We sell floor-sweeping and mopping robots online and need a new drive wheel for them: a tyred hub wheel with its servo motor and driver inside.
Most of our returns come from noisy drives, worn tyres and robots knocked about by the courier.

1. Each wheel carries 3 kg. It gives 0.25 N·m continuously, and 0.85 N·m for a few seconds on sills and carpet edges.
2. Controlled speed from 1 to 210 rpm, both ways, with braking on command.
3. 74 mm across the tread, within 1 mm; tread at least 17 mm wide. At most 32 mm from the outermost face to our mounting face. At most 300 g.
4. Our arm has three M2.5 screws on an 18 mm circle. Its pocket is 3.0 mm deep and 24.6 mm round, with three flats 8.6 mm from the axis, and is open beside one flat for the cable.
5. A light take-off hub of ours turns with the wheel, beyond the arm. It needs a 4 mm stub, 3.5 mm over a D-flat that starts 9.5 mm past the mounting face, a groove for a 3.2 mm E-clip at 12.6 mm, and a tip at 16.7 mm.
6. Supply is 24 V nominal, and can range from 9.5 to 27.5 V. Our eight-way XH plug has 3 A contacts: six ways for the wheel, two for the wheel-drop switch.
7. A 100 N sideways knock on the tread, as when a carton is dropped, must do no lasting harm.
8. Wet floors, detergent, dust and hair, at 0 to 40 °C.
9. At most 45 dB(A) at 1 m at full speed.
10. Our returns centre changes a tyre with a screwdriver, without opening the motor.
11. 200,000 wheels a year, at about US$10 each.
12. We expect a motor maker with machining, presses, plastics and rubber moulding, several casting processes, powder metal, winding, electronics assembly and finishing, in house or close by, and the usual catalogue suppliers.

**Design reasoning**

**What the floor and the courier ask**

1. At 210 rpm a 74 mm wheel covers π × 0.074 × 3.5 = 0.81 m/s. At a radius of 37 mm, 0.25 N·m pulls 6.8 N and 0.85 N·m pulls 23 N. The wheel's own load is 30 N.
2. The knock sizes the structure: 100 N × 37 mm = 3.7 N·m, which tries to tip the wheel off its axis.

**Torque without gear noise**

3. A 20:1 gear train would need only a small motor, but that motor turns at 4,200 rpm behind plastic or metal teeth. Noise and wear are what customers send back, so the motor drives the wheel directly.
4. Direct drive needs a large air-gap radius. An inner rotor, with about 11 mm of teeth around it, would have its gap near 17 mm. An outer rotor has it at 28.5 mm. Torque grows roughly with the radius squared, so the inner rotor would give about a third. The tyre therefore sits on the rotor cup.
5. The core has 18 teeth facing 20 poles, which gives 180 small cogging steps a turn and smooth slow running. Each tooth is 3.2 mm wide and 7 mm high, and carries 1.8 T × 22.4 mm² = 40 µWb.
6. A phase has six coils of 49 turns of 0.4 mm wire. The torque constant is 1.5 × 10 pole pairs × 294 turns × 0.95 × 40 µWb = 0.168 N·m/A. Rated torque with seal drag takes 1.55 A, and peak takes 5.3 A, with a little saturation. With 70 turns of 0.335 mm wire the currents would be 30% lower, but rated torque at 210 rpm would need 11 V, and 12 V with the winding at 90 °C, while your supply can fall to 9.5 V. The driver's transistors, of 20 mΩ each, carry the higher current.
7. Half a tooth's flux returns each way behind the magnets. In the 1.2 mm cup wall alone that is 20 µWb / (1.2 × 8 mm) = 2.1 T, which is saturated. A 0.5 mm flux ring brings it to about 1.5 T and weighs 6 g. Thickening the whole cup by as much would add about 23 g.

**A turning shaft in a fixed carrier**

8. A fixed axle would let the bearings sit far apart, but your take-off hub must turn with the wheel and the cable must not. So the carrier is screwed to the arm and holds bearings, core and driver, while the shaft turns inside it. Drive torque goes from the magnets through the cup and hub cap to the tyre; the shaft carries the wheel's load and turns the take-off hub.

**Surviving the knock**

9. Two 695 bearings stand 13 mm apart, evenly about the tread's middle. The harder loaded one takes 3,700 / 13 + 15 = 300 N, against a static rating of 430 N. With less than 8.9 mm between them, it would exceed that.
10. The cup's floor is dished outward by 1.6 mm, which gives room for that spacing and stiffens the floor.
11. At the root of its 5 mm journal the shaft sees about 320 MPa (32 × 3,955 N·mm / (π × 5³)), so it is hardened 420 stainless. The notch at its 0.15 mm fillet raises that to about 740 MPa, against a yield of about 1,300 MPa.
12. The upper bearing is bonded in and locates the rotor. The lower one slides under a wave washer, which takes up the play quietly.

**Knowing the angle at 1 rpm**

13. Switching Hall sensors give too few steps a turn for 1 rpm, and a separate encoder costs more. Three linear Hall sensors on the driver board read a 20-pole ring in the cover. A fork in the cover finds a key on the magnet cage, which holds the two sets of poles within 1°. The driver learns the remainder at the final test.

**Heat and the 3 A plug**

14. Copper loss is 1.5 × 1.55² × 1.23 Ω = 4.4 W at rated torque, and 52 W at peak. In 5 s the peak warms 30 g of copper by about 22 K, so the driver then returns to the rated current. A thermistor between two coils lowers the current from 90 °C and stops it at 100 °C.
15. The core is bonded to the aluminium carrier, and two silicone pads join the board to it. The arm must take the heat, 5.7 W of it from hot copper. Whether rated torque then holds at 40 °C without the winding passing 90 °C isn't worked out yet; that needs your arm's material.

**Keeping the mop water out**

16. A greased nitrile lip in the cover runs on the carrier's 25 mm base, with 0.15 mm of interference a side. Retaining compound seals the cover's press fit, and a sealant bead closes the wire exit.

**A tyre that comes off**

17. Moulding the rubber onto the cup would hold it best, but then a worn tyre scraps the motor. Instead, a natural-rubber tyre is stretched on between the cover's rim and a screwed hub cap, whose 36 teeth bite into its bead at any angle.

**Making it for about US$10**

A milled carrier at six minutes each would fill 20,000 machine hours a year. At this volume and price, tools make the shapes, and machining is kept for fits, threads and grooves.

- Carrier and cover: die-cast A380, with seats and seal land turned; painted.
- Cup: drawn DC01, bored at mouth and centre hole, zinc plated.
- Flux ring: wrapped from galvanised strip.
- Shaft and bush: cold headed, then finished at the fits.
- Core: 14 sheets, interlocked in the die. The last is pierced where the others have pegs, so that packs separate.
- Magnet cage (PBT-GF30), insulators (PA6), hub cap (PA6-GF30) and cable outlet (TPE): injection moulded.
- Tyre and lip seal: compression moulded.
- Thermal pads: die-cut.
- Driver board: four layers, reflowed and lacquered.
- Bought: magnets, sensor ring, bearings, wave washer, spacer, circlip, pins, thermistor, stand-offs, screws and plugs.

**Assembly**

1. Fit both insulators and the pins to the core; wind, solder, test and varnish.
2. Bond the upper bearing into the carrier and press in the cable outlet.
3. Add pads and board, feed the six wires through and solder them.
4. Bond the core on its key, solder its pins and lacquer the board.
5. Clinch the stand-offs into the cup, stake the bush and press in the shaft. Glue in cage, flux ring and magnets. Add the lower bearing and spacer.
6. Lay in the wave washer. Press in the rotor, guided against the magnets' pull and with the upper inner ring backed; fit the circlip.
7. Bond seal and sensor ring into the cover, pass the harness through, and press the cover on.
8. Seal the wire exit, fit tyre and hub cap, tape the harness and crimp its plugs.
9. Teach the sensor offset, then test speed, braking and noise.

Service stops at the tyre: three screws free it. The motor isn't meant to be opened.

**Check against the brief**

1. Load: met, 15 N on each bearing, rated for 430 N. Torque: calculated for 24 V, to be tested; whether your arm carries off enough heat for 0.25 N·m continuously at 40 °C is still open. With the winding at 90 °C the peak takes 5.4 A and about 69 W at standstill. The plug passes 72 W, so a hot motor gives its peak only up to (72 − 69) W / 0.86 N·m = 3.5 rad/s, or 33 rpm, before the driver's own losses. Whether that is enough on your sills stays open, as under 6.
2. Speed: 210 rpm either way is met by calculation at 24 V, since rated torque there needs 7.6 V cold and 8.5 V hot (for 9.5 V, see 6); 1 rpm and braking are to be tested. Braking shorts the phases, so it won't hold a parked robot.
3. Met as drawn: 74.5 mm with the tyre stretched on, which leaves 0.5 mm for the moulding tolerance; tread 19 mm at the crowns; 28.5 mm to the mounting face. The pieces add up to about 250 g, which is under 300 g.
4. Met as drawn: three M2.5 on 18 mm, corners on 24.4 mm, flats at most 8.5 mm from the axis. Casting tolerance and paint must stay within the 0.1 mm left a side. The arm clears the turning cover by 0.5 mm.
5. Met, at the sizes given.
6. Partly missed. It runs from 9.5 to 27.5 V, but rated torque at full speed isn't sure at the bottom of that range. With the winding at 90 °C this needs √3 × (2.5 V + 1.55 A × 1.57 Ω) = 8.5 V. Cable, contacts and transistors lose about 0.2 V, and the 5% of each switching period that the driver keeps free costs 0.5 V, which makes 9.2 V. If the seal's lip runs dry, the motor takes 1.73 A and this becomes about 9.7 V, so at 9.5 V a hot motor would then reach only about 200 rpm at rated torque. Fewer turns a coil would win that back for more current, which is to be settled before release. But below about 17 V the 3 A limit cuts even the cold peak. No winding cures that, since 9.5 V × 3 A is 28.5 W against 52 W, so we need your answer before release: can your robot do with less torque on sills below 17 V, or below 69 W / 3 A = 23 V when the motor is hot? The plug's ways are met: six wires go to the wheel, and a pair leads on to a two-way plug for the switch.
7. Bearings and shaft: met by calculation. The cup's floor (estimated at 110 MPa), the 0.3 mm air gap under tilt, and the shaft's short grip in its bush are to be tested.
8. To be tested. The upper bearing's own seal faces the open recess round the shaft, and a dry lip raises drag from 0.01 to about 0.04 N·m. If water passes that bearing, the recess needs a lip seal of its own, which isn't in the model yet.
9. To be tested; there are no gears.
10. Met: three cross-recess screws free the tyre. Their stand-offs are closed at the inner end, since open ones would leave three small holes into the motor while the screws are out. They are 4.4 mm long, with 3.1 mm of thread, so the 3 mm screws hold over their full length. Screws with fresh sealing patches go back in. How long a tread lasts isn't shown, and needs a wear test.
11. The processes suit the volume. Price is not costed, and must be, from suppliers' quotes, before release; direct drive, cast and pressed parts, and board-mounted sensing serve it.
12. Met: every process is within such a maker's reach.

design.py (build123d, millimetres) builds the pieces and their assembly, and ends with product, the parts list, where each made piece names the folder of its shop programs. Its other words: bodies: what moves as one, the first standing still; joins: how the copies of a body hold; joints: a tree, each at 0 in the pose drawn; flexible: thin and springy; cables: drawn only; order: each copy with the way it comes from, and how far; show: about six seconds of the product at work; stands: false if it is held, hung or bolted down; mounted: what a wall, door or bench holds; set: formed after fitting; part_of: the larger machine; in_place: wound, tied or threaded where it sits; carries: the load of its use; yearly: how many are made in a year; spec: the ratings, loads, sizes and flows of such a product; drives: what moves each axis; tools: tool points with their payload. Part 1 of 2:

FILE: design.py
"""74 mm direct-drive servo hub wheel: a tyre on an outer rotor, with stator and driver on a fixed three-hole boss."""

import math

from build123d import *

# All heights are measured along the axis from the tyre's outer face, toward the boss.

LIFT = 8
BOSS_TURN = -6.5
TYRE_TURN = -81.5
FLAT_TURN = -115

# Tyre
TYRE_D = 74
TYRE_W = 20
TYRE_ROOT_R = 34.3
LUG_GROUPS = 13  # a period is: half lug, full lug, opposite half lug, full lug
LUG_PITCH = 360 / (4 * LUG_GROUPS)
LUG_VALLEY_R = 35.8
LUG_CROWN_W = 1.7
LUG_LEAN = 0.15
LUG_ROOT_BLEND = 0.5
LUG_END_BEVEL = (0.9, 0.4)  # radial, axial
BAND_R = 35.6  # the rib round the middle, on which the half lugs end
BAND_W = 1
SIPES = 8  # grooves between the fine ribs, in each half
SIPE_PITCH = 1.05
SIPE_FIRST = 1.35
SIPE_W = 0.55
SIPE_MID_W = 1.1
SIPE_DEPTH = 0.3
CELL_R = 34.65
CELL_H = 2.1
CELL_MID_W = 3.3
CELL_SIDE_W = 2
CELL_SIDE_ANGLE = 6.6
CELL_SKEW = 0.2
CELL_CORNER = 0.5
CELL_DEPTH = 8
TYRE_STRETCH = 0.3  # a side: the bore is 1 % under cup and cover, and the fitted tyre 0.5 over its drawn size
TYRE_NIP = 0.25  # the hub cap squeezes the inner bead by this
TYRE_BEAD_R = 29.8
DOGS = 36  # pointed teeth of the hub cap, which bite into the plain bead at any angle
DOG_R = (31.3, 32.5)
DOG_W, DOG_TIP, DOG_H = 1.1, 0.25, 0.5

# Rotor cup, all
CUP_D = 64
CUP_T = 1.2
CUP_BEND_R = 2.4
CUP_Z0 = 1.2
CUP_Z1 = 18
CUP_FLOOR_Z = CUP_Z0 + CUP_T
CUP_IN_R = CUP_D / 2 - CUP_T
CUP_MOUTH_D = 62  # bored for the cover
CUP_MOUTH_DEPTH = 3.6
CUP_HOLE_D = 19
DISH_H = 1.6  # the floor's middle is dished outward, against side loads on the tread and to spread the bearings
DISH_R = (12, 14.5)  # crown and foot of its flank
DISH_BEND_R = 1.8
DISH_Z0 = CUP_Z0 - DISH_H
DISH_Z1 = DISH_Z0 + CUP_T
CAP_SCREW_R = 20
CAP_SCREWS = 3
STANDOFF_D, STANDOFF_L = 4.2, 4.4  # self-clinching, M2.5
STANDOFF_END = 0.6  # closed toward the motor, which stays shut when the screws are out
STANDOFF_THREAD, STANDOFF_DRILL_D = 3.1, 2.05  # the drill goes deeper, for the tap's lead

# Flux ring, magnets and air gap, all
POLES = 20
FLUX_RING_T = 0.5  # with the cup's wall, it carries the magnets' flux at 1.5 T
FLUX_RING_GLUE = 0.02
FLUX_RING_R = CUP_IN_R - FLUX_RING_GLUE - FLUX_RING_T
FLUX_RING_SEAM = 0.4  # open, so that a mandrel can spread the ring to the drawn wall while the glue sets
MAGNET_T = 1.5  # with the glue behind it
MAGNET_H = 8
MAGNET_ARC = 14
MAGNET_GLUE = 0.02
MAGNET_R = CUP_IN_R - FLUX_RING_T - MAGNET_T
MAGNET_Z = CUP_FLOOR_Z + CUP_BEND_R
AIR_GAP = 0.3

# Magnet cage, all
CAGE_FOOT_R = (28, 28.5)  # its inside: on the cup's floor, and at the ledge
CAGE_LEDGE_R = 30.75  # magnets and flux ring stand on this ledge
CAGE_FOOT_BEVEL = 2  # height of the cone that clears the cup's corner
CAGE_FINGER_R = (28.85, 29.95)
CAGE_FINGER_W = 1.9
CAGE_FINGER_H = 5
CAGE_FINGER_POINT = 0.4
CAGE_KEY_Z = 17.3  # one long finger is the key that clocks the cover
CAGE_GATE_FLAT = 0.75  # the gate's stub, up to 0.5 high, stays clear of the cup's wall
CAGE_DRAFT = 0.5
CAGE_KEY_W = CAGE_FINGER_W - 2 * (CAGE_KEY_Z - MAGNET_Z - CAGE_FINGER_POINT) * math.tan(math.radians(CAGE_DRAFT))  # under its point
KEY_PLAY = 0.05  # a side, at this key and at the sensor ring's tab

# Cover
RIM_D = 65.4
RIM_IN_R = 31.5
LAND_Z = 19.1
LAND_IN_R = 29.6
GUTTER = (29.2, 18.8)  # r, z of the crease between face and land
FACE_R = 28.4
RING_D = 35
RING_Z = 21
STEP_D = 30
STEP_Z = 20.8
COVER_BORE_D = 25.6
COVER_WALL = 1.5
COVER_IN_Z = TYRE_W - COVER_WALL
SPIGOT_D = CUP_MOUTH_D + 0.09  # press fit
SPIGOT_IN_R = 29.5
SPIGOT_Z = 14.8
SEAL_SEAT_D = 32
SEAL_SEAT_Z = 19.8
SEAL_RELIEF = 0.5  # height of the cone that the bent lip rises into
PILOT_H = 0.5  # rim that centres the sensor ring
PILOT_W = 1.2
PILOT_PLAY = 0.15
FORK_R = 28.4  # two prongs that find the cage's key before the spigot grips
FORK_W = 1.8
FORK_Z = 13.6
FORK_SLOT_R = 30.05
FORK_DRAFT = 2

# Lip seal and sensor ring, all
SEAL_H = 1.2  # bonded in a seat 1.3 high, so that nothing squeezes the body or loads the sensor ring
SEAL_GLUE = 0.03
SEAL_BODY_IN_R = 15
SEAL_WEB_T = 0.85
SEAL_WEB_RISE = 0.25
SEAL_LIP_BEVEL = 0.5
SEAL_LIP_Z = 0.7
SEAL_LIP_LAND = 0.3
SEAL_LIP_SQUEEZE = 0.15  # a side: 3 N all round, and 0.01 N m of drag when greased
SENSOR_RING_D = 36
SENSOR_RING_BORE = 28
SENSOR_RING_T = 0.8
SENSOR_TAB = (1.2, 3)  # length, width; it marks the change from a south to a north pole

# Carrier
BOSS_D = 25  # the round base, on which the seal runs
LOBE_D = 24.4  # the triangle's corners pass inside the seal's lip
SEAL_LEAD_IN = 0.7  # height of the cone between the two
BOSS_FLAT_R = 8.4
BOSS_Z = 24.5
BASE_Z = 21.3  # above the cover's ring, so that the arm can't bear on what turns; the arm's pocket is 3 deep
BOSS_DRAFT = 1.5
MOUNT_R = 9  # three M2.5 on an 18 mm circle
MOUNT_D = 2.5
MOUNT_DEPTH = 5
MOUNT_DRILL = (2.05, 6)  # diameter, depth
RECESS_D = 13.1
FLANGE_D = 27
FLANGE_Z0 = 16.4
FLANGE_Z1 = 17.9
HUB_D = 17
HUB_ROOT_D = 17.15
HUB_FILLET = 0.35
HUB_END_Z = 1.3
CORE_SEAT_D = 15.96
KEYWAY_W = 2.1
KEYWAY_R = 7.35
KEYWAY_DRAFT = 0.6
TOP_SEAT_D = 13.02  # for 695, G7: bonded in, so that the ring isn't pinched; this bearing locates the rotor
LOW_SEAT_D = 13.01  # for 695, H7: this one slides under the wave washer
SHOULDER_D = 11.4
POST_D = 3.4  # the board's stand-offs
BOARD_SCREW_R = 10.7
BOARD_SCREW_TURN = 15
BOARD_THREAD_DEPTH = 3.6
BOARD_DRILL = (1.6, 4.25)  # diameter, depth
DRILL_POINT = 140
LEAD_IN = 0.3

# Bearings 695, 5 x 13 x 4. They stand 13 apart: 100 N sideways on the tread puts 285 N on each, against a static rating of 430 N
BEARING_BORE, BEARING_D, BEARING_W = 5, 13, 4
BEARING_INNER_D = 7.6
BEARING_SHIELD_D = 11.2
BALL_D, BALL_CIRCLE_D = 2, 8.8
BEARING_LOW_Z = 1.5
BEARING_TOP_Z = 14.5
SPACER = (5.1, 7, BEARING_TOP_Z - BEARING_LOW_Z - BEARING_W)  # bore, outside, length
WAVE = (10, 12.6, 0.2)  # bore, outside, sheet
WAVE_H = 0.8  # working height, 1.18 free
CIRCLIP_T = 0.6  # DIN 471 5 x 0.6
CIRCLIP_GROOVE_D = 4.8
CIRCLIP_GROOVE_W = 0.7
CIRCLIP_B = 1.1
CIRCLIP_LUG = (2.5, 1.7)  # across, along the ring
CIRCLIP_GAP = 0.8
CIRCLIP_HOLE = 1
CIRCLIP_Z = BEARING_TOP_Z + BEARING_W  # it only backs up the pressed inner rings, so the stack needs no shim
CIRCLIP_PLAY = 0.1  # the groove's far flank stands this much over the clip

# Bush, all
BUSH_Z0 = -4
BUSH_HUB_D = 12
BUSH_FLANGE_D = 21.6
BUSH_FLANGE_T = 1
BUSH_NECK_D = CUP_HOLE_D - 0.04
BUSH_COLLAR_D = 17.2  # inside the collar that is staked over
BUSH_HEAD_D = 20.4
BUSH_HEAD_H = 0.5
BUSH_BORE = 6
BUSH_LEAD_IN = 0.2

# Shaft
JOURNAL_D = 5.005  # for 695, k5
SHAFT_SEAT_D = BUSH_BORE + 0.03  # press fit, ground h6 for the bush's H7 bore: it alone keeps the wheel on the shaft
SHAFT_LEAD_IN = 0.1  # a side: a shallow cone, which spreads the soft bush and doesn't shave it
SHAFT_COLLAR_D = 7.5  # it stops the press on one side, and carries the lower bearing on the other
SHAFT_FILLET = 0.15
SHAFT_END_D = 4
SHOULDER_Z = 26.2
FLAT_Z = 34
FLAT_R = 1.5
CLIP_GROOVE_D = 3.2  # for an E-clip DIN 6799 3.2
CLIP_GROOVE_W = 0.65
CLIP_GROOVE_Z = 37.1
TIP_Z = 41.2
TIP_CHAMFER = 0.2

# Stator core, all
TEETH = 18
CORE_R = MAGNET_R - AIR_GAP
SHEET_T = 0.5
SHEETS = 14
CORE_H = SHEETS * SHEET_T
CORE_Z0 = MAGNET_Z + (MAGNET_H - CORE_H) / 2
CORE_Z1 = CORE_Z0 + CORE_H
CORE_BORE = 16
YOKE_R = 17  # to the flat at each tooth's root
TOOTH_W = 3.2
SHOE_R = 27.2
SHOE_W = 7.7
SLOT_CORNER = 0.3
WINDOWS = 6
WINDOW_R = (9.3, 14.8)
SPOKE_W = 2.2
WINDOW_CORNER = 1
NOTCH_CORNER = 0.4
INTERLOCK_R = 15.3  # where each spoke meets the yoke, a half-sheared peg locks into the next sheet
INTERLOCK_D, INTERLOCK_H = 1.2, 0.25
INTERLOCK_PRESS = 0.02
KEY_W = 2
KEY_R = 7.45
CORE_TURN = -60  # first tooth, from the boss's first lobe

# Insulators, coils and terminals, all
LINER_T = 0.6
LINER_PLAY = 0.1
LINER = LINER_T + LINER_PLAY
SKIRT_H = 3
INSULATOR_IN_R = 13.8
INSULATOR_OUT_R = 27.9
CHEEK_H = 2  # the walls at both ends of each coil
CHEEK_T = 0.8
CHEEK_W = (3.6, 7.2)  # inner, outer
CROSSOVER_RIM = (0.8, 2.2)  # thickness, height: the wires between the coils are drawn tight round its outside
CROSSOVER_GAP = 4.4  # in that rim at each pin, for the winding needle
TERMINAL_TEETH = (0, 3, 6, 15)  # U, V, W, star
TERMINAL_R = 14.8
SOCKET_D, SOCKET_DEPTH = 2.2, 2.6  # the pins' sockets are sunk in the core's windows, which leaves 2.1 of bare pin under the board
PIN_W = 0.8  # square: its corners cut into the round hole, and grip the wrapped wire
PIN_HOLE_D = 1
PIN_GRIP = 2.6
PIN_L = 6.3
COIL_R = (17.7, 26.5)
COIL_SIDE = (0.75, 2.2)  # build in the slot, inner and outer end
COIL_END = (0.9, 1.5)  # build over the core's faces
MAGNET_WIRE_D = 0.43  # 0.4 copper and its enamel
PHASE_WRAP = (1, 4)  # layers, turns a layer: one wire end
STAR_WRAP = (2, 4)  # three wire ends
THERMISTOR_D = 1.3  # the bead lies in the valley between two coils
THERMISTOR_AT = (20.5, 14.5, 14.2)  # radius, tooth, height
THERMISTOR_LEAD = (0.2, 1, 2.3)  # diameter, pitch, length

# Driver board, all
BOARD_D = 55
BOARD_BORE = 17.4
BOARD_T = 1
BOARD_Z0 = 15
BOARD_Z1 = BOARD_Z0 + BOARD_T
BOARD_HOLE_D = 2.2
PIN_PAD_HOLE = 1.4
WIRE_PAD_HOLE = 0.8
THERMISTOR_PAD_HOLE = 0.4
HALL_R = 16.2
HALL_TURN = 30
PAD_R = (9, 13.3)
PAD_ARC = 84
PAD_T = 0.5  # squeezed to 0.4

# Hub cap, all
CAP_FACE_Z = -3
CAP_WALL = 1.4
CAP_FACE_R = 26.5
CAP_FOOT_R = 29.5
CAP_SEAT_Z = CUP_FLOOR_Z - STANDOFF_L
CAP_WELL_D = 7.5
CAP_BOSS_D = 9.6
CAP_HOLE_D = STANDOFF_D + 0.4
CAP_PILOT_D = BUSH_HUB_D + 0.3
CAP_RIB_R = (11.5, 16)  # the ribs rise between these, clear of the cup's dish
CAP_RIB_Z = 0.8
CAP_RIB_T = 0.9
CAP_RIBS = 6
CAP_DRAFT = 1
CAP_PARTING_Z = 0.7  # low on the rim, so that the gate lies clear of the tyre's bead
CAP_GATE_FLAT = 0.6  # the gate's stub, up to 0.5 high, stays inside the rim's circle

# Screws: ISO 7045 M2 for the board, wafer head M2.5 for the hub cap
SCREW_D, SCREW_PITCH, SCREW_HEAD_D, SCREW_HEAD_H = 2, 0.4, 4, 1.6
BOARD_SCREW_L = 4
CAP_SCREW_D, CAP_SCREW_PITCH, CAP_HEAD_D, CAP_HEAD_H = 2.5, 0.45, 7, 0.8
CAP_SCREW_L = 3

# Harness
WIRE_D = 1
WIRE_PITCH = 1.5
WIRE_ROW_R = 9.9
WIRE_COLOURS = ["grey", "white", "orange", "yellow", "green", "blue"]  # brake, 0 V, supply, speed pulses, direction, PWM
WIRE_ROW = [(-WIRE_ROW_R, (2.5 - k) * WIRE_PITCH) for k in range(len(WIRE_COLOURS))]
ROW_L = (len(WIRE_COLOURS) - 1) * WIRE_PITCH
OUTLET_BORE = 1.32  # at the head; 1.1 at the tip once it is pressed in
OUTLET_W = 2.3  # mouth of the carrier's slot
OUTLET_PRESS = 0.1
OUTLET_DRAFT = (1.2, 0.6)  # outside, inside
OUTLET_LEAD_IN = 0.2
OUTLET_HEAD = (2.8, 0.6)  # width, height
BEAD_W = 3.8
BEAD_Z = 25
BEAD_ROUND = 1.5
LAY_R = WIRE_D
LAY_LENGTH = 17
LAY_START = -135
WIRE_BEND_R = 3.4
WIRE_BEND_Z = BEAD_Z - 0.5
BEND_REACH = 0.4  # of a bend's chord, for which a wire keeps its way
WIRE_STEP = 2.5
PAIR_D = 1
PAIR_LAY = 11
TAPE_D = 4.2
TAPE_BORE = 3.2
TAPE_SPAN = (3.5, 22.5)  # along the bundle
BUNDLE = [(-22, 1.1, 27.5), (-28, 0.8, 26.4), (-36.4, -1.1, 24), (-42.2, -4.3, 21.4), (-45.8, -10.6, 14.5), (-44.5, -16.1, 8), (-36, -25.8, 1), (-25, -33.4, -4),
          (-17.6, -33.6, -5), (-9.1, -30.5, -5.3), (2, -19, -5.6), (10.5, -6, -5.7), (12, 4, -5.7), (11, 14, -5.7)]
PAIR = [(19.6, 21, -5.7), (21.5, 12, -5.7), (27, 5, -5.6), (36.5, -0.5, -5), (44.3, -7.3, -5), (50, -14, -5.5)]
PLUG_PITCH = 2.5  # JST XH
PLUG_L, PLUG_T = 7.75, 4.1
PLUG_FLANGE = (0.8, 5.7)  # length, height
PLUG_CAVITY = (1.9, 2.6, 4.5)
HOST_PLUG = ((12, 31), 90, 8)  # place, heading, ways
SWITCH_PLUG = ((55, -20), -50, 2)


def polar(r, angle):
    return r * math.cos(math.radians(angle)), r * math.sin(math.radians(angle))


def half_section(points):
    """A section to revolve about Z, through (r, z) points; a third number rounds that corner."""
    with BuildSketch(Plane.XZ) as section:
        with BuildLine():
            Polyline(*[p[:2] for p in points], close=True)
        make_face()
        for r, z, radius in (p for p in points if len(p) == 3):
            fillet(section.vertices().sort_by_distance((r, z, 0))[0], radius)
    return section.sketch


def drilled(d, depth):
    """A blind hole from z = 0 downward, with the drill's point."""
    point = d / 2 / math.tan(math.radians(DRILL_POINT / 2))
    with BuildPart() as hole:
        revolve(half_section([(0, 0), (d / 2, 0), (d / 2, -depth), (0, -depth - point)]), Axis.Z)
    return hole.part


def lug_group():
    """Three ribbed lugs side by side, the middle one on +X, from the tyre's mid-plane (z = 0) to its face."""
    edge, crown, high = 1.5 * LUG_PITCH, TYRE_D / 2, TYRE_W / 2
    lean = math.degrees(LUG_LEAN / LUG_VALLEY_R)
    toe = edge + lean + math.degrees(LUG_ROOT_BLEND / TYRE_ROOT_R)
    points = [polar(LUG_VALLEY_R, -edge + lean)]
    for k in (-1, 0, 1):
        points += [Vector(crown, side * LUG_CROWN_W / 2).rotate(Axis.Z, k * LUG_PITCH) for side in (-1, 1)]
        points.append(polar(LUG_VALLEY_R, (k + 0.5) * LUG_PITCH - (lean if k == 1 else 0)))
    with BuildSketch(Plane.XZ) as cutter:
        for z, width in [(0, SIPE_MID_W)] + [(SIPE_FIRST + k * SIPE_PITCH, SIPE_W) for k in range(SIPES)]:
            floor = width / 2 - SIPE_DEPTH / 3
            with Locations((crown, z)):
                Polygon((-SIPE_DEPTH, -floor), (SIPE_DEPTH, floor - width), (SIPE_DEPTH, width - floor), (-SIPE_DEPTH, floor), align=None)
        radial, axial = LUG_END_BEVEL
        Polygon((crown - radial, high), (crown + radial, high - 2 * axial), (crown + radial, high), align=None)
    with BuildPart() as group:
        with BuildSketch() as outline:
            feet = [[polar(r, side * a) for r, a in ((TYRE_ROOT_R - 0.5, toe), (TYRE_ROOT_R - 0.05, toe), (TYRE_ROOT_R - 0.05, edge + lean / 2))] for side in (-1, 1)]
            Polygon(*feet[0], *points, *feet[1][::-1], align=None)
            fillet([outline.vertices().sort_by_distance((*foot[-1], 0))[0] for foot in feet], LUG_ROOT_BLEND)
        extrude(amount=high)
        for k in (-1, 0, 1):
            extrude(Rot(0, 0, k * LUG_PITCH) * cutter.sketch, amount=1.2 * LUG_CROWN_W, both=True, mode=Mode.SUBTRACT)
    return group.part


def cell_group():
    """The three open cells of a lug group."""
    with BuildPart() as cells:
        with BuildSketch(Plane.XY.offset(TYRE_W / 2)) as mouths:
            with Locations((CELL_R, 0)):
                Rectangle(CELL_H, CELL_MID_W)
            for side in (-1, 1):
                h, w, skew = CELL_H / 2, CELL_SIDE_W / 2, side * CELL_SKEW
                with PolarLocations(CELL_R, 1, side * CELL_SIDE_ANGLE):
                    Polygon((-h, -w + skew), (h, -w - skew), (h, w - skew), (-h, w + skew), align=None)
            fillet(mouths.vertices(), CELL_CORNER)
        extrude(amount=-CELL_DEPTH)
    return cells.part


def make_tyre():
    mid, bore, group, cells = TYRE_W / 2, CUP_D / 2 - TYRE_STRETCH, lug_group(), cell_group()
    bead_z, corner, rebate = CUP_Z0 - TYRE_NIP, CUP_BEND_R + CUP_T, RIM_D / 2 - TYRE_STRETCH
    bead_top = CUP_Z0 + corner - math.sqrt(corner**2 - (TYRE_BEAD_R - bore + corner) ** 2)
    with BuildPart() as tyre:
        # carcass: a rebate at each edge, and a bead that follows the cup's corner
        with BuildSketch(Plane.XZ):
            with BuildLine():
                Polyline((TYRE_BEAD_R, bead_top), (TYRE_BEAD_R, bead_z), (RIM_D / 2, bead_z), (RIM_D / 2, 0), (TYRE_ROOT_R, 0),
                         (TYRE_ROOT_R, mid - BAND_W / 2), (BAND_R, mid - BAND_W / 2), (BAND_R, mid + BAND_W / 2), (TYRE_ROOT_R, mid + BAND_W / 2),
                         (TYRE_ROOT_R, TYRE_W), (RIM_D / 2, TYRE_W), (rebate, TYRE_W - TYRE_STRETCH), (rebate, CUP_Z1), (bore, CUP_Z1), (bore, CUP_Z0 + corner))
                RadiusArc((bore, CUP_Z0 + corner), (TYRE_BEAD_R, bead_top), corner)
            make_face()
        revolve(axis=Axis.Z)
        # two staggered rows of lugs, and their cells
        rows = [Pos(0, 0, mid) * Rot(0, 0, 4 * k * LUG_PITCH) for k in range(LUG_GROUPS)]
        rows += [place * Rot(0, 0, 2 * LUG_PITCH) * Rot(180, 0, 0) for place in rows]
        with Locations(*rows):
            add(group)
        with Locations(*rows):
            add(cells, mode=Mode.SUBTRACT)
    return tyre.part


def make_cover(stock=0):
    """stock: what the die leaves on the spigot and in the seal's seat for the lathe."""
    rim, spigot, pilot = RIM_D / 2, SPIGOT_D / 2, SENSOR_RING_D / 2 + PILOT_PLAY
    under_land = LAND_Z - COVER_WALL
    outside = [(COVER_BORE_D / 2 + 0.05, STEP_Z, 0.2), (STEP_D / 2 - 0.1, STEP_Z), (STEP_D / 2 + 0.05, RING_Z, 0.2),
               (RING_D / 2, RING_Z, 0.2), (RING_D / 2 + 0.05, TYRE_W, 0.2), (FACE_R, TYRE_W, 1), GUTTER, (LAND_IN_R, LAND_Z, 0.4),
               (RIM_IN_R - 0.15, LAND_Z, 0.2), (RIM_IN_R, TYRE_W, 0.3), (rim - 0.05, TYRE_W, 0.4), (rim, CUP_Z1)]
    if stock:
        seat = [(spigot + stock + 0.1, CUP_Z1), (spigot + stock, SPIGOT_Z)]
        gland = [(SEAL_SEAT_D / 2 - stock + 0.05, COVER_IN_Z), (SEAL_SEAT_D / 2 - stock, SEAL_SEAT_Z - stock), (COVER_BORE_D / 2, SEAL_SEAT_Z - stock)]
    else:
        seat = [(spigot, CUP_Z1, 0.2), (spigot, SPIGOT_Z + 2 * LEAD_IN), (spigot - LEAD_IN, SPIGOT_Z)]
        gland = [(SEAL_SEAT_D / 2 + LEAD_IN, COVER_IN_Z), (SEAL_SEAT_D / 2, COVER_IN_Z + LEAD_IN), (SEAL_SEAT_D / 2, SEAL_SEAT_Z, 0.2), (SEAL_BODY_IN_R, SEAL_SEAT_Z), (COVER_BORE_D / 2, SEAL_SEAT_Z + SEAL_RELIEF)]
    inside = [(SPIGOT_IN_R, SPIGOT_Z), (SPIGOT_IN_R - 0.15, under_land, 0.5), (FACE_R - 0.2, under_land, 0.8), (FACE_R - 1, COVER_IN_Z, 0.8),
              (pilot + PILOT_W + 0.2, COVER_IN_Z), (pilot + PILOT_W, COVER_IN_Z - PILOT_H), (pilot + 0.1, COVER_IN_Z - PILOT_H), (pilot, COVER_IN_Z)]
    with BuildPart() as cover:
        revolve(half_section(outside + seat + inside + gland), Axis.Z)
        # fork for the cage's key, and the gap in the pilot for the sensor ring's tab: both on +X
        with BuildSketch(Plane.XY.offset(under_land + 0.6)):
            with Locations((FORK_R, 0)):
                Rectangle(FORK_SLOT_R - FORK_R - 0.2, CAGE_KEY_W + 2 * FORK_W, align=(Align.MIN, Align.CENTER))
        extrude(amount=FORK_Z - under_land - 0.6, taper=FORK_DRAFT)
        with BuildSketch(Plane.YZ.offset(FORK_SLOT_R)):
            half, flare = CAGE_KEY_W / 2 + KEY_PLAY, (under_land - FORK_Z) * math.tan(math.radians(1))
            side = [(half, under_land), (half + flare, FORK_Z + 2 * LEAD_IN), (half + flare + LEAD_IN, FORK_Z)]
            Polygon(*side, *[(-y, z) for y, z in side[::-1]], align=None)
        extrude(amount=FORK_R - FORK_SLOT_R - 0.1, mode=Mode.SUBTRACT)
        with BuildSketch(Plane.XY.offset(COVER_IN_Z)):
            with Locations((pilot + PILOT_W / 2, 0)):
                Rectangle(2 * PILOT_W, SENSOR_TAB[1] + 2 * KEY_PLAY)
        extrude(amount=-PILOT_H, taper=-FORK_DRAFT, mode=Mode.SUBTRACT)
    return cover.part


def make_seal():
    """Lip ring, whose long lip leans outward against water and dust, with grease in the pocket behind it; z = 0 is its inner face."""
    lip, seat, body = BOSS_D / 2 - SEAL_LIP_SQUEEZE, SEAL_SEAT_D / 2 - SEAL_GLUE, SEAL_BODY_IN_R
    with BuildPart() as seal:
        revolve(half_section([(seat, 0), (seat, SEAL_H - 0.2), (seat - 0.2, SEAL_H), (body + 0.05, SEAL_H), (body, SEAL_WEB_T, 0.2), (lip + SEAL_LIP_BEVEL, SEAL_WEB_RISE + SEAL_WEB_T),
                              (lip, SEAL_LIP_Z + SEAL_LIP_LAND), (lip, SEAL_LIP_Z), (lip + SEAL_LIP_BEVEL, SEAL_WEB_RISE), (body, 0)]), Axis.Z)
    return seal.part


def make_sensor_ring():
    with BuildPart() as ring:
        with BuildSketch():
            Circle(SENSOR_RING_D / 2)
            with Locations((SENSOR_RING_D / 2, 0)):
                RectangleRounded(2 * SENSOR_TAB[0], SENSOR_TAB[1], LEAD_IN)
            Circle(SENSOR_RING_BORE / 2, mode=Mode.SUBTRACT)
        extrude(amount=SENSOR_RING_T)
    return ring.part


MOUNT_HOLES = [polar(MOUNT_R, 120 * k) for k in range(3)]
BOARD_SCREWS = [polar(BOARD_SCREW_R, BOARD_SCREW_TURN + 120 * k) for k in range(3)]
TERMINALS = [polar(TERMINAL_R, CORE_TURN + k * 360 / TEETH) for k in TERMINAL_TEETH]
THERMISTOR_TURN = CORE_TURN + THERMISTOR_AT[1] * 360 / TEETH
THERMISTOR_HOLES = [polar(THERMISTOR_AT[0] + side * THERMISTOR_LEAD[1] / 2, THERMISTOR_TURN) for side in (-1, 1)]
INTERLOCKS = [polar(INTERLOCK_R, (k + 0.5) * 360 / WINDOWS) for k in range(WINDOWS)]
CAP_HOLES = [polar(CAP_SCREW_R, (k + 0.5) * 360 / CAP_SCREWS) for k in range(CAP_SCREWS)]


def carrier_section():
    seat, slide, low, top = TOP_SEAT_D / 2, LOW_SEAT_D / 2, BEARING_LOW_Z + BEARING_W + WAVE_H, BEARING_TOP_Z
    return [(RECESS_D / 2 + LEAD_IN, BOSS_Z), (RECESS_D / 2, BOSS_Z - LEAD_IN), (RECESS_D / 2, top + BEARING_W + 2 * LEAD_IN), (seat, top + BEARING_W + LEAD_IN),
            (seat, top), (SHOULDER_D / 2, top), (SHOULDER_D / 2, low), (slide, low), (slide, HUB_END_Z + LEAD_IN), (slide + LEAD_IN, HUB_END_Z),
            (CORE_SEAT_D / 2 - LEAD_IN, HUB_END_Z), (CORE_SEAT_D / 2, HUB_END_Z + LEAD_IN), (CORE_SEAT_D / 2, CORE_Z1), (HUB_D / 2, CORE_Z1),
            (HUB_ROOT_D / 2, FLANGE_Z0, HUB_FILLET), (FLANGE_D / 2, FLANGE_Z0), (FLANGE_D / 2, FLANGE_Z1), (BOSS_D / 2, FLANGE_Z1, 0.2),
            (BOSS_D / 2, BASE_Z - SEAL_LEAD_IN), (LOBE_D / 2, BASE_Z), (LOBE_D / 2, BOSS_Z - 0.2), (LOBE_D / 2 - 0.2, BOSS_Z)]


def make_carrier(casting=None):
    """The first lobe points to +X, the wires leave at -X. casting: the section as it leaves the die, which gives the piece before it is drilled."""
    with BuildPart() as carrier:
        revolve(half_section(casting or carrier_section()), Axis.Z)
        # three drafted flats leave the blunt triangle
        lean = math.tan(math.radians(BOSS_DRAFT))
        for k in range(3):
            with BuildSketch(Plane.XZ.rotated((0, 0, 60 + 120 * k))):
                Polygon((BOSS_FLAT_R + (BOSS_Z - BASE_Z) * lean, BASE_Z), (BOSS_D, BASE_Z), (BOSS_D, BOSS_Z + 1), (BOSS_FLAT_R - lean, BOSS_Z + 1), align=None)
            extrude(amount=BOSS_D / 2, both=True, mode=Mode.SUBTRACT)
        # stand-offs for the board
        with BuildSketch(Plane.XY.offset(FLANGE_Z0)):
            with Locations(*BOARD_SCREWS):
                Circle(POST_D / 2)
        extrude(amount=BOARD_Z1 - FLANGE_Z0)
        # cored slot for the cable outlet
        with BuildSketch(Plane.XY.offset(BASE_Z)):
            with Locations((-WIRE_ROW_R, 0)):
                SlotCenterToCenter(ROW_L, OUTLET_W, rotation=90)
        extrude(amount=FLANGE_Z0 - BASE_Z, taper=OUTLET_DRAFT[0], mode=Mode.SUBTRACT)
        # cast keyway for the core
        with BuildSketch(Plane.XY.offset(CORE_Z1)):
            with PolarLocations(KEYWAY_R + 1, 1, CORE_TURN):
                Rectangle(2, KEYWAY_W)
        extrude(amount=HUB_END_Z - 1 - CORE_Z1, taper=-KEYWAY_DRAFT, mode=Mode.SUBTRACT)
        if not casting:
            with Locations(*[(x, y, BOSS_Z) for x, y in MOUNT_HOLES]):
                add(drilled(*MOUNT_DRILL), mode=Mode.SUBTRACT)
                CounterSinkHole(MOUNT_D / 2, MOUNT_D / 2 + 0.15, MOUNT_DEPTH, 90)
            with Locations(*[Pos(x, y, BOARD_Z1) * Rot(180, 0, 0) for x, y in BOARD_SCREWS]):
                add(drilled(*BOARD_DRILL), mode=Mode.SUBTRACT)
                Cylinder(SCREW_D / 2, BOARD_THREAD_DEPTH, align=(Align.CENTER, Align.CENTER, Align.MAX), mode=Mode.SUBTRACT)
    return carrier.part


def make_outlet():
    """Liner for the six wires, which are fed in from its head; z = 0 is the head's underside, which stops on the boss's base."""
    with BuildPart() as outlet:
        with BuildSketch():
            SlotCenterToCenter(ROW_L, OUTLET_HEAD[0], rotation=90)
        extrude(amount=OUTLET_HEAD[1])
        with BuildSketch():
            SlotCenterToCenter(ROW_L, OUTLET_W + OUTLET_PRESS, rotation=90)
        extrude(amount=FLANGE_Z0 - BASE_Z, taper=OUTLET_DRAFT[0])
        chamfer(outlet.edges().group_by(Axis.Z)[0], OUTLET_LEAD_IN)
        with BuildSketch(Plane.XY.offset(OUTLET_HEAD[1])):
            SlotCenterToCenter(ROW_L, OUTLET_BORE, rotation=90)
        extrude(amount=FLANGE_Z0 - BASE_Z - OUTLET_HEAD[1], taper=OUTLET_DRAFT[1], mode=Mode.SUBTRACT)
        chamfer(outlet.faces().sort_by(Axis.Z)[-1].inner_wires()[0].edges(), OUTLET_LEAD_IN)
    return outlet.part


def make_sealant():
    """The bead over the outlet, in the carrier's axes; z = 0 is the top of the boss's base."""
    with BuildPart() as bead:
        with BuildSketch():
            with Locations((-WIRE_ROW_R - 0.2, 0)):
                SlotCenterToCenter(ROW_L, BEAD_W, rotation=90)
        extrude(amount=BEAD_Z - BASE_Z)
        fillet(bead.edges().group_by(Axis.Z)[-1], BEAD_ROUND)
        Cylinder(LOBE_D / 2, 2 * BEAD_Z, mode=Mode.INTERSECT)
        lean = math.tan(math.radians(BOSS_DRAFT))
        split(bisect_by=Plane((-BOSS_FLAT_R, 0, BOSS_Z - BASE_Z), z_dir=(-1, 0, lean)))
        with BuildSketch():
            with Locations((-WIRE_ROW_R, 0)):
                SlotCenterToCenter(ROW_L, OUTLET_HEAD[0], rotation=90)
        extrude(amount=OUTLET_HEAD[1], mode=Mode.SUBTRACT)
        with BuildSketch():
            with Locations(*WIRE_ROW):
                Circle(WIRE_D / 2 + 0.05)
        extrude(amount=BEAD_Z, mode=Mode.SUBTRACT)
    return bead.part


def cup_floor(inside):
    """One face of the dished floor, from the axis outward."""
    crown, foot = DISH_R
    shift = CUP_T / 2 * math.tan(math.atan2(DISH_H, foot - crown) / 2)
    if inside:
        return [(0, DISH_Z1), (crown - shift, DISH_Z1, DISH_BEND_R), (foot - shift, CUP_FLOOR_Z, DISH_BEND_R + CUP_T), (CUP_IN_R, CUP_FLOOR_Z, CUP_BEND_R)]
    return [(0, DISH_Z0), (crown + shift, DISH_Z0, DISH_BEND_R + CUP_T), (foot + shift, CUP_Z0, DISH_BEND_R), (CUP_D / 2, CUP_Z0, CUP_BEND_R + CUP_T)]


def make_cup():
    mouth = [(CUP_MOUTH_D / 2 + LEAD_IN / 2, CUP_Z1), (CUP_MOUTH_D / 2, CUP_Z1 - LEAD_IN), (CUP_MOUTH_D / 2, CUP_Z1 - CUP_MOUTH_DEPTH), (CUP_IN_R, CUP_Z1 - CUP_MOUTH_DEPTH - LEAD_IN)]
    with BuildPart() as cup:
        revolve(half_section([*cup_floor(False), (CUP_D / 2, CUP_Z1), *mouth, *cup_floor(True)[::-1]]), Axis.Z)
        with BuildSketch(Plane.XY.offset(DISH_Z0)):
            Circle(CUP_HOLE_D / 2)
            with Locations(*CAP_HOLES):
                Circle(STANDOFF_D / 2)
        extrude(amount=CUP_FLOOR_Z - DISH_Z0, mode=Mode.SUBTRACT)
    return cup.part


COLLAR_Z = DISH_Z1 + BUSH_HEAD_H * (BUSH_HEAD_D**2 - BUSH_COLLAR_D**2) / (BUSH_NECK_D**2 - BUSH_COLLAR_D**2)


def make_bush(staked=True):
    """Before staking, the head's metal stands as a collar on the neck."""
    bore, hub, collar, neck, head, flange = (d / 2 for d in (BUSH_BORE, BUSH_HUB_D, BUSH_COLLAR_D, BUSH_NECK_D, BUSH_HEAD_D, BUSH_FLANGE_D))
    web_z, head_z = DISH_Z0 - BUSH_FLANGE_T, DISH_Z1 + BUSH_HEAD_H
    top = [(neck, DISH_Z1), (head, DISH_Z1), (head, head_z), (collar, head_z)] if staked else [(neck, COLLAR_Z), (collar, COLLAR_Z)]
    with BuildPart() as bush:
        revolve(half_section([(bore, BUSH_Z0), (hub - LEAD_IN, BUSH_Z0), (hub, BUSH_Z0 + LEAD_IN), (hub, web_z - LEAD_IN), (hub + LEAD_IN, web_z), (flange, web_z), (flange, DISH_Z0), (neck, DISH_Z0),
                              *top, (collar, DISH_Z1), (bore + BUSH_LEAD_IN, DISH_Z1), (bore, DISH_Z1 - LEAD_IN)]), Axis.Z)
    return bush.part


def make_shaft():
    """The flat faces +X."""
    seat, collar, journal, end = SHAFT_SEAT_D / 2, SHAFT_COLLAR_D / 2, JOURNAL_D / 2, SHAFT_END_D / 2
    with BuildPart() as shaft:
        revolve(half_section([(0, BUSH_Z0), (seat - SHAFT_LEAD_IN, BUSH_Z0), (seat, BUSH_Z0 + LEAD_IN), (seat, DISH_Z1, SHAFT_FILLET), (collar, DISH_Z1),
                              (collar, BEARING_LOW_Z), (journal, BEARING_LOW_Z, SHAFT_FILLET), (journal, SHOULDER_Z - LEAD_IN),
                              (journal - LEAD_IN, SHOULDER_Z), (end, SHOULDER_Z), (end, TIP_Z - TIP_CHAMFER), (end - TIP_CHAMFER, TIP_Z), (0, TIP_Z)]), Axis.Z)
        with BuildSketch(Plane.XZ):
            with Locations((CIRCLIP_GROOVE_D / 2, CIRCLIP_Z + CIRCLIP_T + CIRCLIP_PLAY)):
                Rectangle(1, CIRCLIP_GROOVE_W, align=(Align.MIN, Align.MAX))
            with Locations((CLIP_GROOVE_D / 2, CLIP_GROOVE_Z)):
                Rectangle(1, CLIP_GROOVE_W, align=Align.MIN)
        revolve(axis=Axis.Z, mode=Mode.SUBTRACT)
        with Locations((FLAT_R, 0, FLAT_Z)):
            Box(SHAFT_END_D, SHAFT_END_D, TIP_Z - FLAT_Z, align=(Align.MIN, Align.CENTER, Align.MIN), mode=Mode.SUBTRACT)
    return shaft.part


def make_flux_ring():
    """A rolled strip that lines the cup behind the magnets; its seam lies on +X."""
    half = math.degrees(FLUX_RING_SEAM / 2 / FLUX_RING_R)
    with BuildPart() as ring:
        with BuildSketch(Plane.XZ.rotated((0, 0, half))):
            with Locations((FLUX_RING_R, 0)):
                Rectangle(FLUX_RING_T, MAGNET_H, align=Align.MIN)
        revolve(axis=Axis.Z, revolution_arc=360 - 2 * half)
    return ring.part


def make_magnet():
    """An arc about the wheel's axis, centred on +X."""
    with BuildPart() as magnet:
        with BuildSketch(Plane.XZ.rotated((0, 0, -MAGNET_ARC / 2))) as section:
            with Locations((MAGNET_R, 0)):
                Rectangle(FLUX_RING_R - MAGNET_GLUE - MAGNET_R, MAGNET_H, align=Align.MIN)
            chamfer(section.vertices(), 0.2)
        revolve(axis=Axis.Z, revolution_arc=MAGNET_ARC)
    return magnet.part


def cage_finger(top):
    """A drafted finger on +X, pointed to lead in the magnets or the cover's fork."""
    inside, outside = CAGE_FINGER_R
    with BuildPart() as finger:
        with BuildSketch(Plane.XY.offset(MAGNET_Z)):
            with Locations((inside, 0)):
                Rectangle(outside - inside, CAGE_FINGER_W, align=(Align.MIN, Align.CENTER))
        extrude(amount=top - MAGNET_Z, taper=CAGE_DRAFT)
        chamfer(finger.edges().group_by(Axis.Z)[-1].filter_by(Axis.X), CAGE_FINGER_POINT)
    return finger.part


def make_cage():
    """A ring on the cup's floor with twenty fingers, which space the magnets; the long one, the key, stands on +X."""
    (seat, ledge_in), finger, key = CAGE_FOOT_R, cage_finger(MAGNET_Z + CAGE_FINGER_H), cage_finger(CAGE_KEY_Z)
    with BuildPart() as cage:
        revolve(half_section([(seat, CUP_FLOOR_Z), (CUP_IN_R - CUP_BEND_R, CUP_FLOOR_Z), (CAGE_LEDGE_R - 0.02, CUP_FLOOR_Z + CAGE_FOOT_BEVEL), (CAGE_LEDGE_R, MAGNET_Z), (ledge_in, MAGNET_Z)]), Axis.Z)
        # flat for the gate
        split(bisect_by=Plane((CAGE_LEDGE_R - CAGE_GATE_FLAT, 0, MAGNET_Z), z_dir=(-1, 0, math.tan(math.radians(2 * CAGE_DRAFT)))))
        add(key)
        with PolarLocations(0, POLES - 1, 360 / POLES, 360 - 360 / POLES):
            add(finger)
    return cage.part


def toothed(grow, shoe_w, outer):
    """Yoke, teeth and shoes out to the radius outer, grown into the slots."""
    with BuildSketch() as star:
        RegularPolygon(YOKE_R + grow, TEETH, major_radius=False, rotation=180 / TEETH)
        with PolarLocations((YOKE_R + SHOE_R) / 2, TEETH):
            Rectangle(SHOE_R - YOKE_R, TOOTH_W + 2 * grow)
        with PolarLocations(SHOE_R - grow, TEETH):
            Rectangle(3, shoe_w, align=(Align.MIN, Align.CENTER))
        half = TOOTH_W / 2 + grow
        corners = [math.hypot(YOKE_R + grow, half), math.hypot(SHOE_R - grow, half)]
        if grow < LINER_T:
            fillet([v for v in star.vertices() if any(abs(math.hypot(v.X, v.Y) - r) < 0.001 for r in corners)], SLOT_CORNER)
        Circle(outer, mode=Mode.INTERSECT)
    return star.sketch


def flat_lamination():
    """A sheet as it is cut: teeth, keyed bore, and windows with a notch for a pin's socket."""
    star = toothed(0, SHOE_W, CORE_R)
    with BuildPart() as sheet:
        with BuildSketch():
            add(star)
            Circle(CORE_BORE / 2, mode=Mode.SUBTRACT)
            with Locations((KEY_R, 0)):
                Rectangle(1, KEY_W, align=(Align.MIN, Align.CENTER))
        extrude(amount=SHEET_T)
        with BuildSketch() as windows:
            Circle(WINDOW_R[1])
            Circle(WINDOW_R[0], mode=Mode.SUBTRACT)
            with PolarLocations(sum(WINDOW_R) / 2, WINDOWS, 180 / WINDOWS):
                Rectangle(WINDOW_R[0], SPOKE_W, mode=Mode.SUBTRACT)
            fillet(windows.vertices(), WINDOW_CORNER)
            with PolarLocations(TERMINAL_R, WINDOWS):
                Circle(SOCKET_D / 2 + LINER_PLAY)
            notches = [Vector(polar(TERMINAL_R, k * 360 / WINDOWS)) for k in range(WINDOWS)]
            fillet([v for v in windows.vertices() if any(abs((v.center() - n).length - SOCKET_D / 2 - LINER_PLAY) < 0.001 for n in notches)
                    and abs(v.center().length - WINDOW_R[1]) < 0.001], NOTCH_CORNER)
        extrude(amount=SHEET_T, mode=Mode.SUBTRACT)
    return sheet.part


def make_lamination():
    flat = flat_lamination()
    with BuildPart() as sheet:
        add(flat)
        with BuildSketch(Plane.XY.offset(SHEET_T)):
            with Locations(*INTERLOCKS):
                Circle((INTERLOCK_D + INTERLOCK_PRESS) / 2)
        extrude(amount=INTERLOCK_H)
        with Locations(*INTERLOCKS):
            Cylinder(INTERLOCK_D / 2, INTERLOCK_H, align=(Align.CENTER, Align.CENTER, Align.MIN), mode=Mode.SUBTRACT)
    return sheet.part


def make_end_lamination():
    """Every fourteenth sheet is pierced where the others have pegs, so that the packs leave the die apart."""
    flat = flat_lamination()
    with BuildPart() as sheet:
        add(flat)
        with Locations(*INTERLOCKS):
            Hole(INTERLOCK_D / 2)
    return sheet.part


def make_insulator():
    """One of two caps; z = 0 lies on the core, the skirts line the slots."""
    plate, core = toothed(LINER, CHEEK_W[1], INSULATOR_OUT_R), toothed(LINER_PLAY, SHOE_W + 2 * LINER_PLAY, CORE_R)
    sockets = [Rot(0, 0, k * 360 / TEETH) * Pos(TERMINAL_R, 0, 0) for k in TERMINAL_TEETH]
    with BuildPart() as cap:
        with BuildSketch():
            add(plate)
            Circle(INSULATOR_IN_R, mode=Mode.SUBTRACT)
        extrude(amount=LINER_T)
        with BuildSketch():
            add(plate)
            add(core, mode=Mode.SUBTRACT)
        extrude(amount=-SKIRT_H)
        with BuildSketch():
            with PolarLocations(YOKE_R + LINER, TEETH):
                Rectangle(CHEEK_T, CHEEK_W[0], align=(Align.MAX, Align.CENTER))
            with PolarLocations(SHOE_R - LINER, TEETH):
                Rectangle(CHEEK_T, CHEEK_W[1], align=(Align.MIN, Align.CENTER))
        extrude(amount=CHEEK_H)
        # rim for the crossovers, open at the pins
        with BuildSketch(Plane.XY.offset(LINER_T)):
            Circle(INSULATOR_IN_R + CROSSOVER_RIM[0])
            Circle(INSULATOR_IN_R, mode=Mode.SUBTRACT)
            with Locations(*sockets):
                Rectangle(CROSSOVER_GAP, CROSSOVER_GAP, mode=Mode.SUBTRACT)
        extrude(amount=CROSSOVER_RIM[1] - LINER_T)
        # sockets for the pins
        with BuildSketch(Plane.XY.offset(LINER_T)):
            with Locations(*sockets):
                Circle(SOCKET_D / 2)
        extrude(amount=-LINER_T - SOCKET_DEPTH)
        with Locations(*[Pos(0, 0, LINER_T) * place for place in sockets]):
            CounterSinkHole(PIN_HOLE_D / 2, PIN_HOLE_D / 2 + 0.15, PIN_GRIP, 60)
    return cap.part


def make_coil():
    """49 turns round the tooth on +X; z = 0 is the middle of the core."""
    wide, high = TOOTH_W + 2 * LINER, CORE_H + 2 * LINER_T
    with BuildPart() as coil:
        for r, side, end in zip(COIL_R, COIL_SIDE, COIL_END):
            with BuildSketch(Plane.YZ.offset(r)):
                RectangleRounded(wide + 2 * side, high + 2 * end, (side + end) / 2)
        loft(ruled=True)
        with BuildSketch(Plane.YZ):
            Rectangle(wide, high)
        extrude(amount=CORE_R, mode=Mode.SUBTRACT)
    return coil.part


def make_pin():
    with BuildPart() as pin:
        Box(PIN_W, PIN_W, PIN_L, align=(Align.CENTER, Align.CENTER, Align.MIN))
        chamfer(pin.edges().filter_by(Plane.XY), 0.2)
    return pin.part


def make_wrap(layers, turns):
    """Coil ends wound on a pin and dip-soldered, which strips their enamel."""
    with BuildPart() as wrap:
        with BuildSketch():
            build = layers * MAGNET_WIRE_D
            RectangleRounded(PIN_W + 2 * build, PIN_W + 2 * build, build)
            Rectangle(PIN_W, PIN_W, mode=Mode.SUBTRACT)
        extrude(amount=turns * MAGNET_WIRE_D)
        fillet([edge for face in wrap.faces().filter_by(Plane.XY) for edge in face.outer_wire().edges()], MAGNET_WIRE_D / 2)
    return wrap.part


def make_thermistor():
    """The bead is at the origin; its leads rise through the board."""
    d, pitch, length = THERMISTOR_LEAD
    with BuildPart() as thermistor:
        Sphere(THERMISTOR_D / 2, rotation=(0, 0, 90))
        with BuildSketch():
            with GridLocations(pitch, 0, 2, 1):
                Circle(d / 2)
        extrude(amount=length)
    return thermistor.part


def make_board():
    with BuildPart() as board:
        with BuildSketch():
            Circle(BOARD_D / 2)
            Circle(BOARD_BORE / 2, mode=Mode.SUBTRACT)
            for places, d in ((BOARD_SCREWS, BOARD_HOLE_D), (TERMINALS, PIN_PAD_HOLE), (WIRE_ROW, WIRE_PAD_HOLE), (THERMISTOR_HOLES, THERMISTOR_PAD_HOLE)):
                with Locations(*places):
                    Circle(d / 2, mode=Mode.SUBTRACT)
        extrude(amount=BOARD_T)
    return board.part


def make_pad():
    """An arc about the wheel's axis, centred on +X."""
    with BuildPart() as pad:
        with BuildSketch() as flat:
            Circle(PAD_R[1])
            Circle(PAD_R[0], mode=Mode.SUBTRACT)
            Polygon((0, 0), polar(3 * PAD_R[1], -PAD_ARC / 2), polar(3 * PAD_R[1], PAD_ARC / 2), align=None, mode=Mode.INTERSECT)
            fillet(flat.vertices(), 0.8)
        extrude(amount=PAD_T)
    return pad.part

def make_hub_cap():
    """The clamp plate that holds the tyre's bead against the cup, and drives it."""
    inner, rim, pilot = CAP_FACE_Z + CAP_WALL, RIM_D / 2 - 0.05, CAP_PILOT_D / 2
    with BuildPart() as cap:
        revolve(half_section([(pilot + 0.05, BUSH_Z0), (pilot + CAP_WALL, BUSH_Z0, 0.4), (pilot + CAP_WALL + 0.6, CAP_FACE_Z, 1), (CAP_FACE_R, CAP_FACE_Z, 3), (CAP_FOOT_R, 0, 1.5),
                              (rim - 0.05, 0, 0.3), (rim, CAP_PARTING_Z), (rim - 0.02, CUP_Z0), (CAP_FOOT_R - 0.5, CUP_Z0, 2), (CAP_FACE_R - 0.4, inner, 1.6), (pilot, inner)]), Axis.Z)
        # ribs out to the rim
        for k in range(CAP_RIBS):
            with BuildSketch(Plane.XZ.rotated((0, 0, (k + 0.5) * 360 / CAP_RIBS))):
                Polygon((CAP_RIB_R[0], inner), (CAP_FACE_R, inner), (CAP_FOOT_R - 0.6, CAP_RIB_Z), (CAP_RIB_R[1], CAP_RIB_Z), align=None)
            extrude(amount=CAP_RIB_T / 2, both=True)
        # bosses round the stand-offs, which seat on the cup's floor
        with BuildSketch(Plane.XY.offset(inner)):
            with Locations(*CAP_HOLES):
                Circle(CAP_BOSS_D / 2)
        extrude(amount=CUP_Z0 - inner, taper=CAP_DRAFT)
        floors = cap.faces().filter_by(Plane.XY).filter_by_position(Axis.Z, inner - 0.01, inner + 0.01)
        fillet([edge for face in floors for wire in face.inner_wires() for edge in wire.edges()], CAP_WALL / 3)
        with BuildSketch(Plane.XY.offset(CAP_FACE_Z)):
            with Locations(*CAP_HOLES):
                Circle(CAP_WELL_D / 2)
        extrude(amount=CAP_SEAT_Z - CAP_FACE_Z, taper=CAP_DRAFT, mode=Mode.SUBTRACT)
        with Locations(*[(x, y, CUP_Z0) for x, y in CAP_HOLES]):
            CounterSinkHole(CAP_HOLE_D / 2, CAP_HOLE_D / 2 + LEAD_IN, CUP_Z0 - CAP_SEAT_Z, 90)
        # teeth on the rim
        for k in range(DOGS):
            with BuildSketch(Plane.YZ.rotated((0, 0, k * 360 / DOGS)).offset(DOG_R[0])):
                Polygon((-DOG_W / 2, CUP_Z0), (DOG_W / 2, CUP_Z0), (DOG_TIP / 2, CUP_Z0 + DOG_H), (-DOG_TIP / 2, CUP_Z0 + DOG_H), align=None)
        extrude(amount=DOG_R[1] - DOG_R[0])
        # flat for the gate
        split(bisect_by=Plane.YZ.offset(rim - CAP_GATE_FLAT), keep=Keep.BOTTOM)
    return cap.part


def make_screw(d, length, head_d, head_h):
    r, head = d / 2, head_d / 2
    with BuildPart() as screw:
        revolve(half_section([(0, -length), (r - 0.25, -length), (r, -length + 0.25), (r, 0), (head, 0), (head, head_h, 0.55 * head_h), (0, head_h)]), Axis.Z)
        with BuildSketch(Plane.XY.offset(head_h)):
            Rectangle(2, 0.5)
            Rectangle(0.5, 2)
        extrude(amount=-1, mode=Mode.SUBTRACT)
    return screw.part


def make_bearing_outer():
    """The outer ring with its two seals and the row of balls."""
    r, shield, gap, w = BEARING_D / 2, BEARING_SHIELD_D / 2, BEARING_INNER_D / 2 + 0.2, BEARING_W
    with BuildPart() as ring:
        revolve(half_section([(gap, 0.2), (shield, 0.2), (shield, 0), (r, 0, 0.25), (r, w, 0.25), (shield, w), (shield, w - 0.2), (gap, w - 0.2)]), Axis.Z)
        with Locations((0, 0, w / 2)):
            Torus(BALL_CIRCLE_D / 2, BALL_D / 2)
    return ring.part


def make_bearing_inner():
    with BuildPart() as ring:
        revolve(half_section([(BEARING_BORE / 2, 0, 0.2), (BEARING_INNER_D / 2, 0), (BEARING_INNER_D / 2, BEARING_W), (BEARING_BORE / 2, BEARING_W, 0.2)]), Axis.Z)
        with Locations((0, 0, BEARING_W / 2)):
            Torus(BALL_CIRCLE_D / 2, BALL_D / 2 + 0.02, mode=Mode.SUBTRACT)
    return ring.part


def make_sleeve(bore, outside, length):
    """The spacer between the bearings."""
    with BuildPart() as sleeve:
        with BuildSketch():
            Circle(outside / 2)
            Circle(bore / 2, mode=Mode.SUBTRACT)
        extrude(amount=length)
    return sleeve.part


def make_standoff():
    """Threaded from its outer end; z = 0 is the closed end, inside the motor."""
    outside, thread, drill = STANDOFF_D / 2, CAP_SCREW_D / 2, STANDOFF_DRILL_D / 2
    thread_end = STANDOFF_L - STANDOFF_THREAD
    with BuildPart() as standoff:
        revolve(half_section([(0, 0), (outside, 0), (outside, STANDOFF_L), (thread, STANDOFF_L), (thread, thread_end), (drill, thread_end), (drill, STANDOFF_END), (0, STANDOFF_END)]), Axis.Z)
    return standoff.part


def make_wave_washer():
    wave = (WAVE_H - WAVE[2]) / 2
    edges = [Edge.make_spline([(*polar(d / 2, a), wave + wave * math.cos(math.radians(3 * a))) for a in range(0, 360, 10)], periodic=True) for d in WAVE[:2]]
    with BuildPart() as washer:
        extrude(Face.make_surface_from_curves(*edges), amount=WAVE[2], dir=(0, 0, 1))
    return washer.part


def make_circlip():
    inner, (lug, wide) = CIRCLIP_GROOVE_D / 2, CIRCLIP_LUG
    across = (CIRCLIP_GAP + wide) / 2
    with BuildPart() as ring:
        with BuildSketch() as flat:
            with Locations((0, 0.2 * CIRCLIP_B)):
                Circle(inner + 0.8 * CIRCLIP_B)
            with Locations((-across, -0.6 * inner), (across, -0.6 * inner)):
                Rectangle(wide, inner + lug, align=(Align.CENTER, Align.MAX))
            Circle(inner + lug, mode=Mode.INTERSECT)
            Circle(inner, mode=Mode.SUBTRACT)
            Rectangle(CIRCLIP_GAP, inner + 2 * lug, align=(Align.CENTER, Align.MAX), mode=Mode.SUBTRACT)
            fillet(flat.vertices(), 0.15 * CIRCLIP_B)
            down = math.sqrt((inner + lug - CIRCLIP_HOLE) ** 2 - across**2)
            with Locations((-across, -down), (across, -down)):
                Circle(CIRCLIP_HOLE / 2, mode=Mode.SUBTRACT)
        extrude(amount=CIRCLIP_T)
    return ring.part


def make_plug(ways):
    """JST XH housing: the wires enter at x = 0, it mates toward +X, and it lies on z = 0."""
    span = (ways - 1) * PLUG_PITCH
    with BuildPart() as plug:
        Box(PLUG_FLANGE[0], span + 4.8, PLUG_FLANGE[1], align=(Align.MIN, Align.CENTER, Align.MIN))
        Box(PLUG_L, span + 3.2, PLUG_T, align=(Align.MIN, Align.CENTER, Align.MIN))
        with Locations(*[(0, side * (span / 2 + 0.2), 0) for side in (-1, 1)]):  # keys
            Box(PLUG_L - 1, 0.8, PLUG_T + 0.6, align=(Align.MIN, Align.CENTER, Align.MIN))
        with BuildSketch(Plane.YZ):
            with Locations((0, PLUG_T / 2)), GridLocations(PLUG_PITCH, 0, ways, 1):
                Rectangle(*PLUG_CAVITY[:2])
        extrude(amount=PLUG_CAVITY[2], mode=Mode.SUBTRACT)
        with BuildSketch(Plane.YZ.offset(PLUG_L)):
            with Locations((0, 1.5)), GridLocations(PLUG_PITCH, 0, ways, 1):
                Rectangle(0.9, 0.9)
        extrude(amount=-1.5, mode=Mode.SUBTRACT)
    return plug.part


def make_tape():
    line = Edge.make_spline(BUNDLE)
    start, end = TAPE_SPAN
    path = Edge.make_spline([line @ ((start + (end - start) * k / 4) / line.length) for k in range(5)])
    with BuildPart() as tape:
        with BuildSketch(Plane(path @ 0, z_dir=path % 0)):
            Circle(TAPE_D / 2)
            Circle(TAPE_BORE / 2, mode=Mode.SUBTRACT)
        sweep(path=path)
    return tape.part


AXLE = Pos(0, 0, LIFT)
FIXED = AXLE * Rot(0, 0, BOSS_TURN)
WHEEL = AXLE * Rot(0, 0, TYRE_TURN)
CORE = FIXED * Rot(0, 0, CORE_TURN)
DOWN = Rot(180, 0, 0)
UP = Vector(0, 0, 1)


def plug_place(plug):
    return Pos(*plug[0], 0) * Rot(0, 0, plug[1])


def at(place, x, y, z):
    return (place * Pos(x, y, z)).position


def cable(d, finish, runs, step):
    """A fixed wire along curves that follow each other."""
    stations = [(runs[0], 0)]
    for run in runs:
        count = math.ceil(run.length / step)
        stations += [(run, (k + 1) / count) for k in range(count)]
    return {"d": d, "finish": finish, "through": [["stator", [round(v, 2) for v in run @ t], [round(v, 3) for v in run % t]] for run, t in stations]}


def laid(path, radius, lay, phase):
    """One strand of a twisted bundle along path."""
    line = Edge.make_spline(path)
    count, points = round(8 * line.length / lay), []
    for k in range(count + 1):
        way = line % (k / count)
        side = way.cross(UP).normalized()
        a, b = polar(radius, phase - 360 * line.length * k / count / lay)
        points.append(line @ (k / count) + side * a + side.cross(way) * b + UP * LIFT)
    return Edge.make_spline(points)


def bend(first, second):
    """One easy bend from the end of a run of wire to the start of the next."""
    start, end = first @ 1, second @ 0
    reach = BEND_REACH * (end - start).length
    return Edge.make_bezier(start, start + (first % 1) * reach, end - (second % 0) * reach, end)


def crimp(plug, way, start=0, end=PLUG_CAVITY[2]):
    """The straight end of a wire in that way of a plug."""
    y = ((plug[2] - 1) / 2 - way) * PLUG_PITCH
    return Edge.make_line(*[at(plug_place(plug), x, y, PLUG_T / 2) for x in (start, end)])


def harness():
    wires = []
    for k, (colour, (x, y)) in enumerate(zip(WIRE_COLOURS, WIRE_ROW)):
        strand, end = laid(BUNDLE, LAY_R, LAY_LENGTH, LAY_START + 60 * k), crimp(HOST_PLUG, k)
        # straight up through outlet and sealant, then a quarter turn toward the bundle
        rise = Edge.make_line(at(FIXED, x, y, BOARD_Z1), at(FIXED, x, y, WIRE_BEND_Z))
        toward = (strand @ 0 - rise @ 1).project_to_plane(Plane.XY).normalized()
        turn = Edge.make_tangent_arc(rise @ 1, UP, rise @ 1 + (toward + UP) * WIRE_BEND_R)
        wires.append(cable(WIRE_D, f"{colour} plastic", [rise, turn, bend(turn, strand), strand, bend(strand, end), end], WIRE_STEP))
    for k in range(2):
        start, strand, end = crimp(HOST_PLUG, 6 + k, PLUG_CAVITY[2], 0), laid(PAIR, PAIR_D / 2, PAIR_LAY, 180 * k), crimp(SWITCH_PLUG, k)
        wires.append(cable(PAIR_D, "black plastic", [start, bend(start, strand), strand, bend(strand, end), end], WIRE_STEP))
    return wires
